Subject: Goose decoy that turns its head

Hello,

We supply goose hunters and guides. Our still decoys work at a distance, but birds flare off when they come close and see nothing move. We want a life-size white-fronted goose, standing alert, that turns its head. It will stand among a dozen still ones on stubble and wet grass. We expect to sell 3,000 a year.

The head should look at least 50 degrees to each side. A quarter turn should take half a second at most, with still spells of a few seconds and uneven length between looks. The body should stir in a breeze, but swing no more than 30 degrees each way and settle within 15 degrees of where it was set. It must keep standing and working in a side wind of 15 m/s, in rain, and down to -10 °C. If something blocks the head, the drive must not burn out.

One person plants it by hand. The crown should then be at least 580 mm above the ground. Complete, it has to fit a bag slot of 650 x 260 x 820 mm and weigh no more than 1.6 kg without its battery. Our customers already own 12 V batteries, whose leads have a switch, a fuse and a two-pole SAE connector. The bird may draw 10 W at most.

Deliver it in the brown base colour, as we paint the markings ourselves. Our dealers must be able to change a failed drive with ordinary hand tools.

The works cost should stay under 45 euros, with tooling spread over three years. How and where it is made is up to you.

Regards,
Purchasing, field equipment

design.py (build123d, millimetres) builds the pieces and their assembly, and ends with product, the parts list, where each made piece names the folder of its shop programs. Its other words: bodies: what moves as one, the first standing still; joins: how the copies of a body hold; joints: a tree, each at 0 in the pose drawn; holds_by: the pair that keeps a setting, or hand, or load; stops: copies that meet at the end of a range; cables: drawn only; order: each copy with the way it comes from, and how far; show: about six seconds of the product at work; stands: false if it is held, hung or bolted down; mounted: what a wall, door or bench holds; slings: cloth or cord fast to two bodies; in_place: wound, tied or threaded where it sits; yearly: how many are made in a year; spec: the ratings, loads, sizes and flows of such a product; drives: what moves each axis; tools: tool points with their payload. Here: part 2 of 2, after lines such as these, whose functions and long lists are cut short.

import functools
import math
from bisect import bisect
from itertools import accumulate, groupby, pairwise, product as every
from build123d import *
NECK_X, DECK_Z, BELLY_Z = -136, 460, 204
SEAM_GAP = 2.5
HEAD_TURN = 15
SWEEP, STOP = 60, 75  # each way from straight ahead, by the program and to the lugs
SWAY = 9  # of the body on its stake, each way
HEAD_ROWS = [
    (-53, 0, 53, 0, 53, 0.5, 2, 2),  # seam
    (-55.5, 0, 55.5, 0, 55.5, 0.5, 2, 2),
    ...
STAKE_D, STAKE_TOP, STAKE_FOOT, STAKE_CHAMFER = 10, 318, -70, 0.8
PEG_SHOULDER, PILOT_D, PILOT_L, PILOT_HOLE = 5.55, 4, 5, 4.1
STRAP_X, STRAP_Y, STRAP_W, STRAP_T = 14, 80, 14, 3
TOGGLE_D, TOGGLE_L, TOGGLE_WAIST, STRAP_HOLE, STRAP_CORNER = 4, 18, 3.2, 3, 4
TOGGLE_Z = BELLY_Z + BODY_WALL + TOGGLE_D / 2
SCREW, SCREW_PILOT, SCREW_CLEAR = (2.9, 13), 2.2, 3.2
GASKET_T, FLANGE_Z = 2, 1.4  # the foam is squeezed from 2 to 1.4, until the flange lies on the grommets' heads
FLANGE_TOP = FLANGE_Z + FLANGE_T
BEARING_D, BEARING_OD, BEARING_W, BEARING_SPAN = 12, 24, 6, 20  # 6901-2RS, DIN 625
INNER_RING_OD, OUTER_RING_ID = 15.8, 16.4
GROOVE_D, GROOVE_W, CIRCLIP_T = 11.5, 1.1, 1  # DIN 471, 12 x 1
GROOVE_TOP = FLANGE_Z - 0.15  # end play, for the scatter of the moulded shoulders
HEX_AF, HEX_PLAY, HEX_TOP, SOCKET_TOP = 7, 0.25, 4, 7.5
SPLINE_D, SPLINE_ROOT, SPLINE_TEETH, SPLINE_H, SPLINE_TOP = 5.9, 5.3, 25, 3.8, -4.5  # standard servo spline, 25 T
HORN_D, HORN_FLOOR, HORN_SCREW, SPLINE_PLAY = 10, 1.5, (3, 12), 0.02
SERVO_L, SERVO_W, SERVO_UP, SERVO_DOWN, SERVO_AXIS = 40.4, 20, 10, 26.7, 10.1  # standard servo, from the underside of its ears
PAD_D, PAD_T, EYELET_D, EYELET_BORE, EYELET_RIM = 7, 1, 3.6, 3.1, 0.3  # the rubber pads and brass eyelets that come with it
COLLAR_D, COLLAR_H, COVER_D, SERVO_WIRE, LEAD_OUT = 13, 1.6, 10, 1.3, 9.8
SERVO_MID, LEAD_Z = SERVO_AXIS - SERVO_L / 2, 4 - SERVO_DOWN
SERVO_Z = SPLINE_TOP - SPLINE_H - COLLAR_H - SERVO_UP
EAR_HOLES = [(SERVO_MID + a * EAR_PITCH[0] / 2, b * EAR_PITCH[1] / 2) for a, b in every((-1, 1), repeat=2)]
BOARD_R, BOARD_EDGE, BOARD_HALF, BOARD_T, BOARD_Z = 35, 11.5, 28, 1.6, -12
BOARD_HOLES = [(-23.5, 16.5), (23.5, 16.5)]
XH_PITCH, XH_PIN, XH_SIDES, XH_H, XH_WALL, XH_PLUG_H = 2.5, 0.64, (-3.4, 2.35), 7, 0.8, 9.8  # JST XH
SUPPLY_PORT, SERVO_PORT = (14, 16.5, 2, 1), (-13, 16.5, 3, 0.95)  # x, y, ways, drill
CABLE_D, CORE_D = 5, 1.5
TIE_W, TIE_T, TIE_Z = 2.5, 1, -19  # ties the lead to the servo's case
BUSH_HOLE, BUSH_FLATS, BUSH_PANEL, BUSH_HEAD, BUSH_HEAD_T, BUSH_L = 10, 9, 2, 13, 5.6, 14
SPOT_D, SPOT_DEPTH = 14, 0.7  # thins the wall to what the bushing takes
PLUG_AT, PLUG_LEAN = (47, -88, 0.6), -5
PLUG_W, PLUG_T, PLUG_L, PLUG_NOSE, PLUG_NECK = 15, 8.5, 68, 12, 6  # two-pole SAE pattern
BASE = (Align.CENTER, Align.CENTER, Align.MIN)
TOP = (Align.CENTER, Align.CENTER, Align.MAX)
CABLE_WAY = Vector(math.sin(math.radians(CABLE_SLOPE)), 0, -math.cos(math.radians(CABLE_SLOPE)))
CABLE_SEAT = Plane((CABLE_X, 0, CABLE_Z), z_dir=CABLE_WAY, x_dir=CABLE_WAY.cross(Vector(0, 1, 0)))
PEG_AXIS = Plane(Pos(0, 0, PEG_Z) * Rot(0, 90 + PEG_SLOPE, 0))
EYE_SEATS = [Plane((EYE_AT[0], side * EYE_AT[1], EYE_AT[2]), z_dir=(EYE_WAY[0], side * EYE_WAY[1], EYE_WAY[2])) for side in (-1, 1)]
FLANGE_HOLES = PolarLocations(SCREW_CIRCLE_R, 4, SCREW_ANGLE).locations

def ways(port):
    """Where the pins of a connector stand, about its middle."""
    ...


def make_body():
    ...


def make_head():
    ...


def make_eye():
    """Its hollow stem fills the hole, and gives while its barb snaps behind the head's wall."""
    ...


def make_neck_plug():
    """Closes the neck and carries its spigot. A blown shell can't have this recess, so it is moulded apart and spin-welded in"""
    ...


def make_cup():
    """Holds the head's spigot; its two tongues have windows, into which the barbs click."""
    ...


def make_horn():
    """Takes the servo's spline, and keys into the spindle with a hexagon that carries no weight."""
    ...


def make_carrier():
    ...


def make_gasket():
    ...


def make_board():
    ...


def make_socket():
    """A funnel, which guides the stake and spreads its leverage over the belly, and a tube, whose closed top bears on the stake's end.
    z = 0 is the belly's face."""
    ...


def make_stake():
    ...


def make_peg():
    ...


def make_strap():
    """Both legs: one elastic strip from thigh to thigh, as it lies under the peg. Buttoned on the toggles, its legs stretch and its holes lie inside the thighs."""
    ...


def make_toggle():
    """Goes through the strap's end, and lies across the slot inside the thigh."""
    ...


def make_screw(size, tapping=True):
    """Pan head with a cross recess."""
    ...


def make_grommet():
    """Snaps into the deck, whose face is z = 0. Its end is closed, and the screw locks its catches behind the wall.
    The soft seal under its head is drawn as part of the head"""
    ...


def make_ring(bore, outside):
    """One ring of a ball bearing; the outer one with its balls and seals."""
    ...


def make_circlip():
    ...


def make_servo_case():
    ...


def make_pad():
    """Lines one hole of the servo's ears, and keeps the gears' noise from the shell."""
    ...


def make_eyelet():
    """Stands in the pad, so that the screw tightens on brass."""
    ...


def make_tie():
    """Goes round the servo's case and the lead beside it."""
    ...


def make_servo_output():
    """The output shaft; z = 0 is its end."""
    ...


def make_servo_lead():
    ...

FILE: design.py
def make_xh_socket(port):
    long, wide, middle = (port[2] + 1) * XH_PITCH - 0.1, XH_SIDES[1] - XH_SIDES[0], sum(XH_SIDES) / 2
    with BuildPart() as socket:
        with Locations((0, middle, 0)):
            Box(long, wide, XH_H, align=BASE)
        with Locations((0, middle, 2)):
            Box(long - 2 * XH_WALL, wide - 2 * XH_WALL, XH_H, align=BASE, mode=Mode.SUBTRACT)
        with Locations((0, XH_SIDES[1], 3)), Locations(ways(port)[0], ways(port)[-1]):
            Box(1.4, 3, XH_H, align=BASE, mode=Mode.SUBTRACT)  # keyways
        with Locations((0, 0, -3.4)), Locations(*ways(port)):
            Box(XH_PIN, XH_PIN, 9.4, align=BASE)
    return socket.part


def make_xh_plug(port):
    long, wide, middle = (port[2] + 1) * XH_PITCH - 0.1, XH_SIDES[1] - XH_SIDES[0], sum(XH_SIDES) / 2
    with BuildPart() as plug:
        with Locations((0, middle, XH_PLUG_H)):
            Box(long - 2 * XH_WALL, wide - 2 * XH_WALL, XH_PLUG_H - 2, align=TOP)
            Box(long, wide - 2 * XH_WALL, 1, align=TOP)  # grip
        with Locations((0, XH_SIDES[1] - XH_WALL, 3.5)), Locations(ways(port)[0], ways(port)[-1]):
            Box(1, 2 * XH_WALL, XH_PLUG_H - 3.5, align=BASE)  # keys
        with Locations(*ways(port)):
            Box(XH_PIN - 0.04, XH_PIN - 0.04, 6.2, align=BASE, mode=Mode.SUBTRACT)  # the contact grips its pin
            with Locations((0, 0, XH_PLUG_H)):
                Box(1.9, 1.9, 2, align=TOP, mode=Mode.SUBTRACT)  # where a wire is crimped
    return plug.part


def make_strain_relief():
    """z = 0 is the spot face in the belly, and its head stands outside."""
    tail = BUSH_L - BUSH_HEAD_T
    with BuildPart() as bush:
        Cylinder(BUSH_HOLE / 2 - 0.1, BUSH_PANEL, align=TOP)
        with Locations((0, 0, -tail)):
            Cone(BUSH_HOLE / 2 - 0.9, BUSH_HOLE / 2 + 0.5, tail - BUSH_PANEL, align=BASE)  # snaps behind the wall
        Box(2 * BUSH_HOLE, BUSH_FLATS - 0.2, 2 * BUSH_L, mode=Mode.INTERSECT)
        with BuildSketch():
            Circle(BUSH_HEAD / 2)
            Rectangle(BUSH_HEAD, BUSH_FLATS + 2.4, mode=Mode.INTERSECT)
        extrude(amount=BUSH_HEAD_T)
        fillet(bush.faces().sort_by(Axis.Z)[-1].edges(), 0.8)
        Hole(CABLE_D / 2)
        Box(2 * BUSH_HOLE, 0.3, tail, align=TOP, mode=Mode.SUBTRACT)  # split between its halves
        Box(BUSH_HEAD, 0.3, BUSH_HEAD_T, align=(Align.MAX, Align.CENTER, Align.MIN), mode=Mode.SUBTRACT)
    return bush.part


def make_battery_plug():
    """Moulded onto the lead; it hangs nose down from z = PLUG_L."""
    grip = PLUG_L - PLUG_NOSE - PLUG_NECK
    with BuildPart() as plug:
        for z, high, less, corner in ((0, PLUG_NOSE, (4, 1.5), 3), (PLUG_NOSE, grip, (0, 0), 2), (PLUG_NOSE + grip, PLUG_NECK, (4, 1), 2)):
            with BuildSketch(Plane.XY.offset(z)):
                RectangleRounded(PLUG_W - less[0], PLUG_T - less[1], corner)
            extrude(amount=high)
        chamfer(plug.faces().sort_by(Axis.Z)[0].edges() + plug.faces().sort_by(Axis.Z)[-1].edges(), 0.8)
        for z in (3, 6, 9, 12, grip - 13, grip - 10, grip - 7, grip - 4):  # finger ribs
            with BuildSketch(Plane.XY.offset(PLUG_NOSE + z)):
                Rectangle(PLUG_W + 1, PLUG_T + 1)
                RectangleRounded(PLUG_W - 1.2, PLUG_T - 1.2, 1.4, mode=Mode.SUBTRACT)
            extrude(amount=1, mode=Mode.SUBTRACT)
        with Locations(*((0, side * PLUG_T / 2, PLUG_NOSE + grip / 2) for side in (-1, 1))):
            Box(PLUG_W - 6, 1, grip - 32, mode=Mode.SUBTRACT)  # sunk panels
        with Locations((-2.4, 0), (2.4, 0)):
            Cylinder(1.7, PLUG_NOSE - 2, align=BASE, mode=Mode.SUBTRACT)  # the two poles
        with Locations((2.4, 0, 1)):
            Cylinder(1, PLUG_NOSE, align=BASE)
        with Locations((0, 0, PLUG_L)):
            Hole(CABLE_D / 2, PLUG_NECK)
    return plug.part


# ---- Places
WORLD = Pos(0, 0, -STAKE_FOOT)  # lifts the layout, so that the stake's foot stands on the floor
DECK = WORLD * Location((NECK_X, 0, DECK_Z))
TURNED = DECK * Rot(0, 0, HEAD_TURN)
HEAD = TURNED * Pos(0, 0, SEAM_GAP)
SERVO = DECK * Pos(0, 0, SERVO_Z)
BOARD = DECK * Pos(0, 0, BOARD_Z) * Rot(0, 180, 0)
SUPPLY, SIGNAL = (BOARD * Pos(*port[:2], BOARD_T) for port in (SUPPLY_PORT, SERVO_PORT))
BUSHING = WORLD * CABLE_SEAT.offset(-SPOT_DEPTH).location
BATTERY_PLUG = Location(PLUG_AT, (0, PLUG_LEAN, 0))  # its nose rests on the floor
BEARINGS = [DECK * Pos(0, 0, FLANGE_Z + z) for z in (0, BEARING_SPAN)]
SCREWS = [*(DECK * place * Pos(0, 0, FLANGE_TOP) for place in FLANGE_HOLES), *(BOARD * Pos(*at, BOARD_T) for at in BOARD_HOLES),
          *(SERVO * Pos(*at, -PAD_T - EYELET_RIM) * Rot(180, 0, 0) for at in EAR_HOLES)]

if __name__ == "__main__":
    eye, toggle = make_eye(), make_toggle()
    inner_ring, outer_ring = make_ring(BEARING_D, INNER_RING_OD), make_ring(OUTER_RING_ID, BEARING_OD)
    grommet, screw, pad, eyelet = make_grommet(), make_screw(SCREW), make_pad(), make_eyelet()
    assembly = Compound(children=[
        WORLD * make_stake(),  # Stake-1
        WORLD * PEG_AXIS.location * Pos(0, 0, PEG_SHOULDER) * make_peg(),  # Peg-1
        WORLD * make_body(),  # Body-1
        WORLD * Location((0, 0, BELLY_Z)) * make_socket(),  # Stake socket-1
        WORLD * Location((STRAP_X, 0, 0)) * make_strap(),  # Leg strap-1
        *[WORLD * Location((STRAP_X, side * STRAP_Y, TOGGLE_Z)) * toggle for side in (-1, 1)],  # Toggle
        *[DECK * place * grommet for place in FLANGE_HOLES],  # Screw grommet
        DECK * make_gasket(),  # Gasket-1
        DECK * make_carrier(),  # Carrier-1
        *[place * outer_ring for place in BEARINGS],  # Bearing outer ring
        *[place * inner_ring for place in BEARINGS],  # Bearing inner ring
        TURNED * make_cup(),  # Cup-1
        TURNED * Pos(0, 0, GROOVE_TOP - GROOVE_W) * make_circlip(),  # Circlip-1
        SERVO * make_servo_case(),  # Servo case-1
        SERVO * make_servo_lead(),  # Servo lead-1
        *[SERVO * Pos(*at) * pad for at in EAR_HOLES],  # Servo pad
        *[SERVO * Pos(*at) * eyelet for at in EAR_HOLES],  # Servo eyelet
        SERVO * Pos(0, 0, TIE_Z) * make_tie(),  # Cable tie-1
        TURNED * Pos(0, 0, SPLINE_TOP) * make_servo_output(),  # Servo output-1
        TURNED * make_horn(),  # Horn-1
        TURNED * Pos(0, 0, HEX_TOP) * make_screw(HORN_SCREW, tapping=False),  # Horn screw-1
        BOARD * make_board(),  # Board-1
        SUPPLY * make_xh_socket(SUPPLY_PORT),  # Supply socket-1
        SUPPLY * make_xh_plug(SUPPLY_PORT),  # Supply plug-1
        SIGNAL * make_xh_socket(SERVO_PORT),  # Servo socket-1
        SIGNAL * make_xh_plug(SERVO_PORT),  # Servo plug-1
        *[place * screw for place in SCREWS],  # Screw
        BUSHING * make_strain_relief(),  # Strain relief-1
        BATTERY_PLUG * make_battery_plug(),  # Battery plug-1
        HEAD * make_head(),  # Head-1
        HEAD * make_neck_plug(),  # Neck plug-1
        *[HEAD * seat.location * eye for seat in EYE_SEATS],  # Eye
    ])


def spot(place, *at, way=None):
    """A point of a cable, given in a piece's own coordinates, with the way that it runs there."""
    rounded = lambda v: [round(c, 2) for c in v]
    here = (place * Pos(*at)).position
    return ["body", rounded(here), *([rounded((place * Pos(*at) * Pos(*way)).position - here)] if way else [])]


def copies(name, *numbers):
    return [f"{name}-{n}" for n in numbers]


UP, DOWNWARD = [0, 0, 1], [0, 0, -1]
TIED = SERVO * Pos(-SUPPLY_PORT[0], (SERVO_W + CABLE_D) / 2, TIE_Z)  # the sheath ends just above the tie
SERVO_NAME = "standard servo 55 g, metal gears, 25 T spline, 1 N m at 6 V"
PADS, EYELETS = copies("Servo pad", 1, 2, 3, 4), copies("Servo eyelet", 1, 2, 3, 4)

product = {
    "name": "White-fronted goose decoy with a turning head",
    "yearly": 3000,
    "pieces": {
        "Body": {"folder": "body", "material": "HDPE", "finish": "#55402f plastic"},
        "Head": {"folder": "head", "material": "HDPE", "finish": "#46342a plastic"},
        "Neck plug": {"folder": "neck_plug", "material": "HDPE", "finish": "#2a1f19 plastic"},
        "Eye": {"folder": "eye", "material": "PP", "finish": "#0c0907 plastic"},
        "Stake": {"folder": "stake", "material": "mild steel S235", "finish": "black paint"},
        "Peg": {"folder": "peg", "material": "mild steel S235", "finish": "black paint"},
        "Stake socket": {"folder": "stake_socket", "material": "HDPE", "finish": "#55402f plastic"},
        "Leg strap": {"folder": "leg_strap", "material": "rubber EPDM", "finish": "#c2682c rubber"},
        "Toggle": {"folder": "toggle", "material": "PA6", "finish": "black plastic"},
        "Gasket": {"folder": "gasket", "material": "foam", "finish": "black foam"},
        "Carrier": {"folder": "carrier", "material": "ABS", "finish": "black plastic"},
        "Cup": {"folder": "cup", "material": "acetal (POM)", "finish": "white plastic"},
        "Horn": {"folder": "horn", "material": "PA6", "finish": "#d8d2c0 plastic"},
        "Board": {"folder": "board", "material": "FR4", "finish": "green"},
        "Bearing outer ring": {"bought": "BEARING 6901", "finish": "stainless steel"},
        "Bearing inner ring": {"bought": "BEARING 6901", "finish": "stainless steel"},
        "Circlip": {"bought": "shaft circlip DIN 471 12 x 1, groove 11.5 x 1.1", "material": "stainless spring steel 301", "finish": "stainless steel", "grams": 0.5},
        "Servo case": {"bought": SERVO_NAME, "material": "pa6, glass-filled", "finish": "black plastic", "grams": 53.8},
        "Servo lead": {"bought": SERVO_NAME, "material": "copper wire in pvc", "finish": "red plastic", "grams": 0.2},
        "Servo pad": {"bought": "rubber mounting grommet 7 x 4.5, for a hole of 4.4 in an ear of 2.5", "material": "rubber", "finish": "black rubber", "grams": 0.1},
        "Servo eyelet": {"bought": "flanged brass eyelet 3.6 x 4.5, bore 3.1", "material": "brass", "finish": "brass", "grams": 0.15},
        "Servo output": {"bought": SERVO_NAME, "material": "brass", "finish": "brass", "grams": 1.2,
                         "threads": [{"male": False, "d": HORN_SCREW[0], "pitch": 0.5, "from": [0, 0, 0], "to": [0, 0, -SPLINE_H - 1]}]},
        "Horn screw": {"bought": "ISO7045 M{}x{}".format(*HORN_SCREW), "finish": "stainless steel"},  # bought with a thread-locking patch, which is not drawn
        "Screw": {"bought": "TAPPING {}x{}".format(*SCREW), "finish": "stainless steel"},
        "Screw grommet": {"bought": "sealing snap-in screw grommet for ST2.9, closed end, hole 6 x 6, wall 2 to 3, 3.9 from top to catch", "material": "pa6", "finish": "white plastic", "grams": 0.4},
        "Supply socket": {"bought": "JST B2B-XH-A board socket, 2 ways, 3 A", "material": "pa66, tinned brass pins", "finish": "white plastic", "grams": 0.3},
        "Supply plug": {"bought": "JST XHP-2 plug with crimp contacts, 3 A", "material": "pa66", "finish": "white plastic", "grams": 0.2},
        "Servo socket": {"bought": "JST B3B-XH-A board socket, 3 ways, 3 A", "material": "pa66, tinned brass pins", "finish": "white plastic", "grams": 0.4},
        "Servo plug": {"bought": "JST XHP-3 plug with crimp contacts, 3 A", "material": "pa66", "finish": "white plastic", "grams": 0.3},
        "Strain relief": {"bought": "strain relief bushing, hole 10 x 9, round cord 5", "material": "pa6", "finish": "black plastic", "grams": 1},
        "Cable tie": {"bought": "nylon cable tie 2.5 x 200, 80 N, closed on a square bundle", "material": "pa6", "finish": "white plastic", "grams": 0.4},
        "Battery plug": {"bought": "two-pole SAE battery plug 12 V 10 A, moulded on its lead", "material": "pvc, brass contacts", "finish": "#5a4333 plastic", "grams": 12},
    },
    "bodies": {
        "stake": ["Stake-1", "Peg-1"],
        "body": ["Body-1", "Stake socket-1", "Leg strap-1", *copies("Toggle", 1, 2), "Gasket-1", "Carrier-1", *copies("Bearing outer ring", 1, 2),
                 "Servo case-1", "Servo lead-1", *PADS, *EYELETS, "Cable tie-1", *copies("Screw grommet", 1, 2, 3, 4), "Board-1", "Supply socket-1", "Supply plug-1", "Servo socket-1",
                 "Servo plug-1", *copies("Screw", *range(1, 11)), "Strain relief-1",
                 "Battery plug-1"],  # it dangles on its lead, and is swung with the body
        "head": ["Head-1", "Neck plug-1", *copies("Eye", 1, 2), "Cup-1", *copies("Bearing inner ring", 1, 2), "Circlip-1", "Horn-1", "Horn screw-1", "Servo output-1"],
    },
    "joins": [
        ["Peg-1", "Stake-1", "weld"],
        ["Stake socket-1", "Body-1", "weld"],  # spin welds, stopped at their angle
        ["Neck plug-1", "Head-1", "weld"],
        ["Neck plug-1", "Cup-1", "snap"],
        ["Strain relief-1", "Body-1", "snap"],
        ["Circlip-1", "Cup-1", "snap"],
        ["Cable tie-1", "Servo case-1", "tie"],
        *([pad, "Servo case-1", "snap"] for pad in PADS),
        *([grommet, "Body-1", "snap"] for grommet in copies("Screw grommet", 1, 2, 3, 4)),
        *([toggle, "Leg strap-1", "press"] for toggle in copies("Toggle", 1, 2)),  # buttoned into the rubber, between two shoulders
        *([eye, "Head-1", "snap"] for eye in copies("Eye", 1, 2)),
        *([ring, "Carrier-1", "press"] for ring in copies("Bearing outer ring", 1, 2)),
        *([ring, "Cup-1", "press"] for ring in copies("Bearing inner ring", 1, 2)),
        *([f"{port} socket-1", "Board-1", "solder"] for port in ("Supply", "Servo")),
        *([f"{port} plug-1", f"{port} socket-1", "press"] for port in ("Supply", "Servo")),  # their locking ramps are not drawn
    ],
    "joints": [
        {"name": "sway", "type": "hinge", "on": "stake", "moves": "body", "at": [0, 0, STAKE_TOP - STAKE_FOOT], "axis": UP, "range": [-SWAY, SWAY], "holds_by": "load"},  # the wind
        {"name": "neck", "type": "hinge", "on": "body", "moves": "head", "at": [NECK_X, 0, DECK_Z - STAKE_FOOT], "axis": UP, "range": [-SWEEP - HEAD_TURN, SWEEP - HEAD_TURN]},
    ],
    "stops": [{"joint": "sway", "at": at, "between": ["Stake socket-1", "Stake-1"]} for at in (-SWAY, SWAY)],
    "slings": [["Leg strap-1", "stake", "body"]],  # it is elastic: it holds the body down, and draws it gently back to the middle; the wedge is the stop
    # The servo on 5 V: five sixths of its 1 N m and 350 degrees a second at 6 V, one to one on the head. The board's limit of 1.5 A lowers the peak from 0.83 to 0.73.
    "drives": [{"joint": "neck", "by": ["Servo case-1", "Servo output-1"], "rated": 0.3, "peak": 0.73, "speed": 290}],
    "tools": [{"on": "Head-1", "at": spot(HEAD, HEAD_ROWS[-1][0], 0, HEAD_ROWS[-1][1])[1], "payload_kg": 0}],
    # Rail 1: 12 V, 1 A at most, from the hunter's battery and its switched, fused lead. Battery plug, brown lead (2 x 0.34 mm2, as XH contacts take), J1, fuse F1 (2 A), diode D1.
    # Rail 2: 5 V, 3 A, from the step-down converter U1. It feeds the controller U2 and, through the current-limiting switch U3 (1.5 A at most) and J2, the servo.
    # Servo: its own bridge and potentiometer; its lead is cut short and crimped into an XH plug. Pulses from U2 on the orange wire, return through the shunt R4, by which U2 drops the pulses after a stall.
    # Stop: the battery's switch, or pulling the plug, cuts both rails. There is no brake, and no wire crosses the neck joint.
    "cables": [
        {"d": CABLE_D, "finish": "#5a4333 plastic", "through": [
            spot(BATTERY_PLUG, 0, 0, PLUG_L - PLUG_NECK, way=UP), spot(BATTERY_PLUG, 0, 0, PLUG_L + 4, way=UP),
            spot(WORLD, 47, -74, 104, way=(0.35, 0.45, 1)), spot(WORLD, 74, -40, 153, way=(0.7, 0.8, 1)), spot(WORLD, 108, -11, 179, way=(1, 0.6, 0.7)),
            spot(BUSHING, 0, 0, BUSH_HEAD_T + 2, way=DOWNWARD), spot(BUSHING, 0, 0, -BUSH_L, way=DOWNWARD),
            spot(WORLD, 70, 28, 238, way=(-1, 0.4, -0.3)), spot(WORLD, 0, 48, 222, way=(-1, 0, 0)), spot(WORLD, -90, 40, 244, way=(-1, 0, 0.6)),
            spot(WORLD, -120, 50, 300, way=(0.3, 0, 1)), spot(WORLD, -110, 38, 345, way=(-0.3, -0.3, 1)), spot(TIED, 0, 0, -20, way=UP), spot(TIED, 0, 0, TIE_W, way=UP)]},
        *({"d": CORE_D, "finish": colour, "through": [spot(TIED, -0.7 * x, 0, TIE_W, way=UP), spot(SUPPLY, x, 0, XH_PLUG_H + 1, way=DOWNWARD),
                                                    spot(SUPPLY, x, 0, XH_PLUG_H - 2, way=DOWNWARD)]}
          for colour, (x, _) in zip(("red plastic", "black plastic"), ways(SUPPLY_PORT))),
        *({"d": SERVO_WIRE, "finish": colour, "through": [
            spot(SERVO, SERVO_AXIS + LEAD_OUT, k * SERVO_WIRE, LEAD_Z, way=(1, 0, 0)), spot(SERVO, 30 - k * SERVO_WIRE, 10, LEAD_Z - 2, way=(0, 1, 0)),
            spot(SIGNAL, x, 0, XH_PLUG_H + 6, way=DOWNWARD), spot(SIGNAL, x, 0, XH_PLUG_H - 2, way=DOWNWARD)]}
          for colour, k, (x, _) in zip(("brown plastic", "red plastic", "orange plastic"), (1, 0, -1), ways(SERVO_PORT))),
    ],
    "order": [
        {"put": ["Body-1"]},
        {"put": ["Leg strap-1"], "from": DOWNWARD, "travel": 20},
        *({"put": [toggle], "path": [[0, -side * TOGGLE_L, 0], [0, 0, 30], [-STRAP_X, side * (TOGGLE_L - STRAP_Y), 0], [0, 0, -60]]}
          for toggle, side in zip(copies("Toggle", 1, 2), (-1, 1))),
        {"put": ["Stake socket-1"], "from": DOWNWARD, "travel": 130},
        {"put": ["Strain relief-1"], "from": [round(c, 3) for c in CABLE_WAY], "travel": 20},  # closed on the lead, whose small plug has gone in before it
        {"put": copies("Screw grommet", 1, 2, 3, 4), "from": UP, "travel": 15},
        {"put": ["Gasket-1"], "from": UP, "travel": 10},
        {"group": "servo", "steps": [
            {"put": ["Servo case-1", "Servo output-1", "Servo lead-1"]},
            {"put": PADS, "from": UP, "travel": 8},
            {"put": EYELETS, "from": DOWNWARD, "travel": 8},
            {"put": ["Horn-1"], "from": UP, "travel": 10},
            {"put": ["Horn screw-1"], "from": UP, "travel": 16}]},
        {"group": "board", "steps": [
            {"put": ["Board-1"]},
            {"put": ["Supply socket-1", "Servo socket-1"], "from": DOWNWARD, "travel": 10}]},
        {"group": "drive", "steps": [
            {"put": ["Carrier-1"]},
            {"put": ["Bearing outer ring-1", "Bearing inner ring-1"], "from": DOWNWARD, "travel": 30},
            {"put": ["Bearing outer ring-2", "Bearing inner ring-2"], "from": UP, "travel": 20},
            {"put": ["Cup-1"], "from": UP, "travel": 40},
            {"put": ["Circlip-1"], "from": DOWNWARD, "travel": 25},
            {"put": ["@servo"], "from": DOWNWARD, "travel": 30},
            {"put": copies("Screw", 7, 8, 9, 10), "from": DOWNWARD, "travel": 45},
            {"put": ["@board"], "from": DOWNWARD, "travel": 45},
            {"put": copies("Screw", 5, 6), "from": DOWNWARD, "travel": 45},
            {"put": ["Supply plug-1", "Servo plug-1"], "from": DOWNWARD, "travel": 35},  # the lead's slack is drawn up through the deck for this
            {"put": ["Cable tie-1"], "in_place": "tied"}]},
        {"put": ["@drive"], "from": UP, "travel": 60},
        {"put": copies("Screw", 1, 2, 3, 4), "from": UP, "travel": 70},
        {"group": "head", "steps": [
            {"put": ["Head-1"]},
            {"put": ["Neck plug-1"], "from": DOWNWARD, "travel": 70},
            *({"put": [eye], "from": spot(HEAD * seat.location, 0, 0, 0, way=UP)[2], "travel": 12} for eye, seat in zip(copies("Eye", 1, 2), EYE_SEATS))]},
        {"put": ["@head"], "from": UP, "travel": 70},
        {"group": "stake", "steps": [
            {"put": ["Stake-1"]},
            {"put": ["Peg-1"], "from": [round(c, 3) for c in PEG_AXIS.z_dir], "travel": 12}]},
        {"put": ["@stake"], "from": DOWNWARD, "travel": 130},  # the strap is held aside, and then stretched under the peg
        {"put": ["Battery plug-1"], "from": [0, -1, 0], "travel": 20},  # it comes moulded on the lead, with the strain relief's step
    ],
    "show": [
        {"move": {"neck": SWEEP - HEAD_TURN}, "seconds": 0.7},
        {"move": {"neck": SWEEP - HEAD_TURN, "sway": 8}, "seconds": 0.8},
        {"move": {"neck": -SWEEP - HEAD_TURN, "sway": 4}, "seconds": 1.2},
        {"move": {"neck": -SWEEP - HEAD_TURN, "sway": -8}, "seconds": 1},
        {"move": {"neck": 25, "sway": -5}, "seconds": 1},
        {"move": {"neck": -30, "sway": 3}, "seconds": 0.7},
        {"move": {"neck": 0, "sway": 0}, "seconds": 0.6},
    ],
    "stands": False,
    "mounted": ["Stake-1"],  # in use it is pushed into the soil up to its peg; it is drawn standing on its foot
    "spec": {
        "grams": 1490,
        "size": [None, 230, 810],
        "volts": 12,
        "watts": 10,
        "loads": [{"on": "Head-1", "newtons": 4, "way": [0, 1, 0]}, {"on": "Body-1", "newtons": 14, "way": [0, 1, 0]}],  # a wind of 15 m/s from the side
    },
}
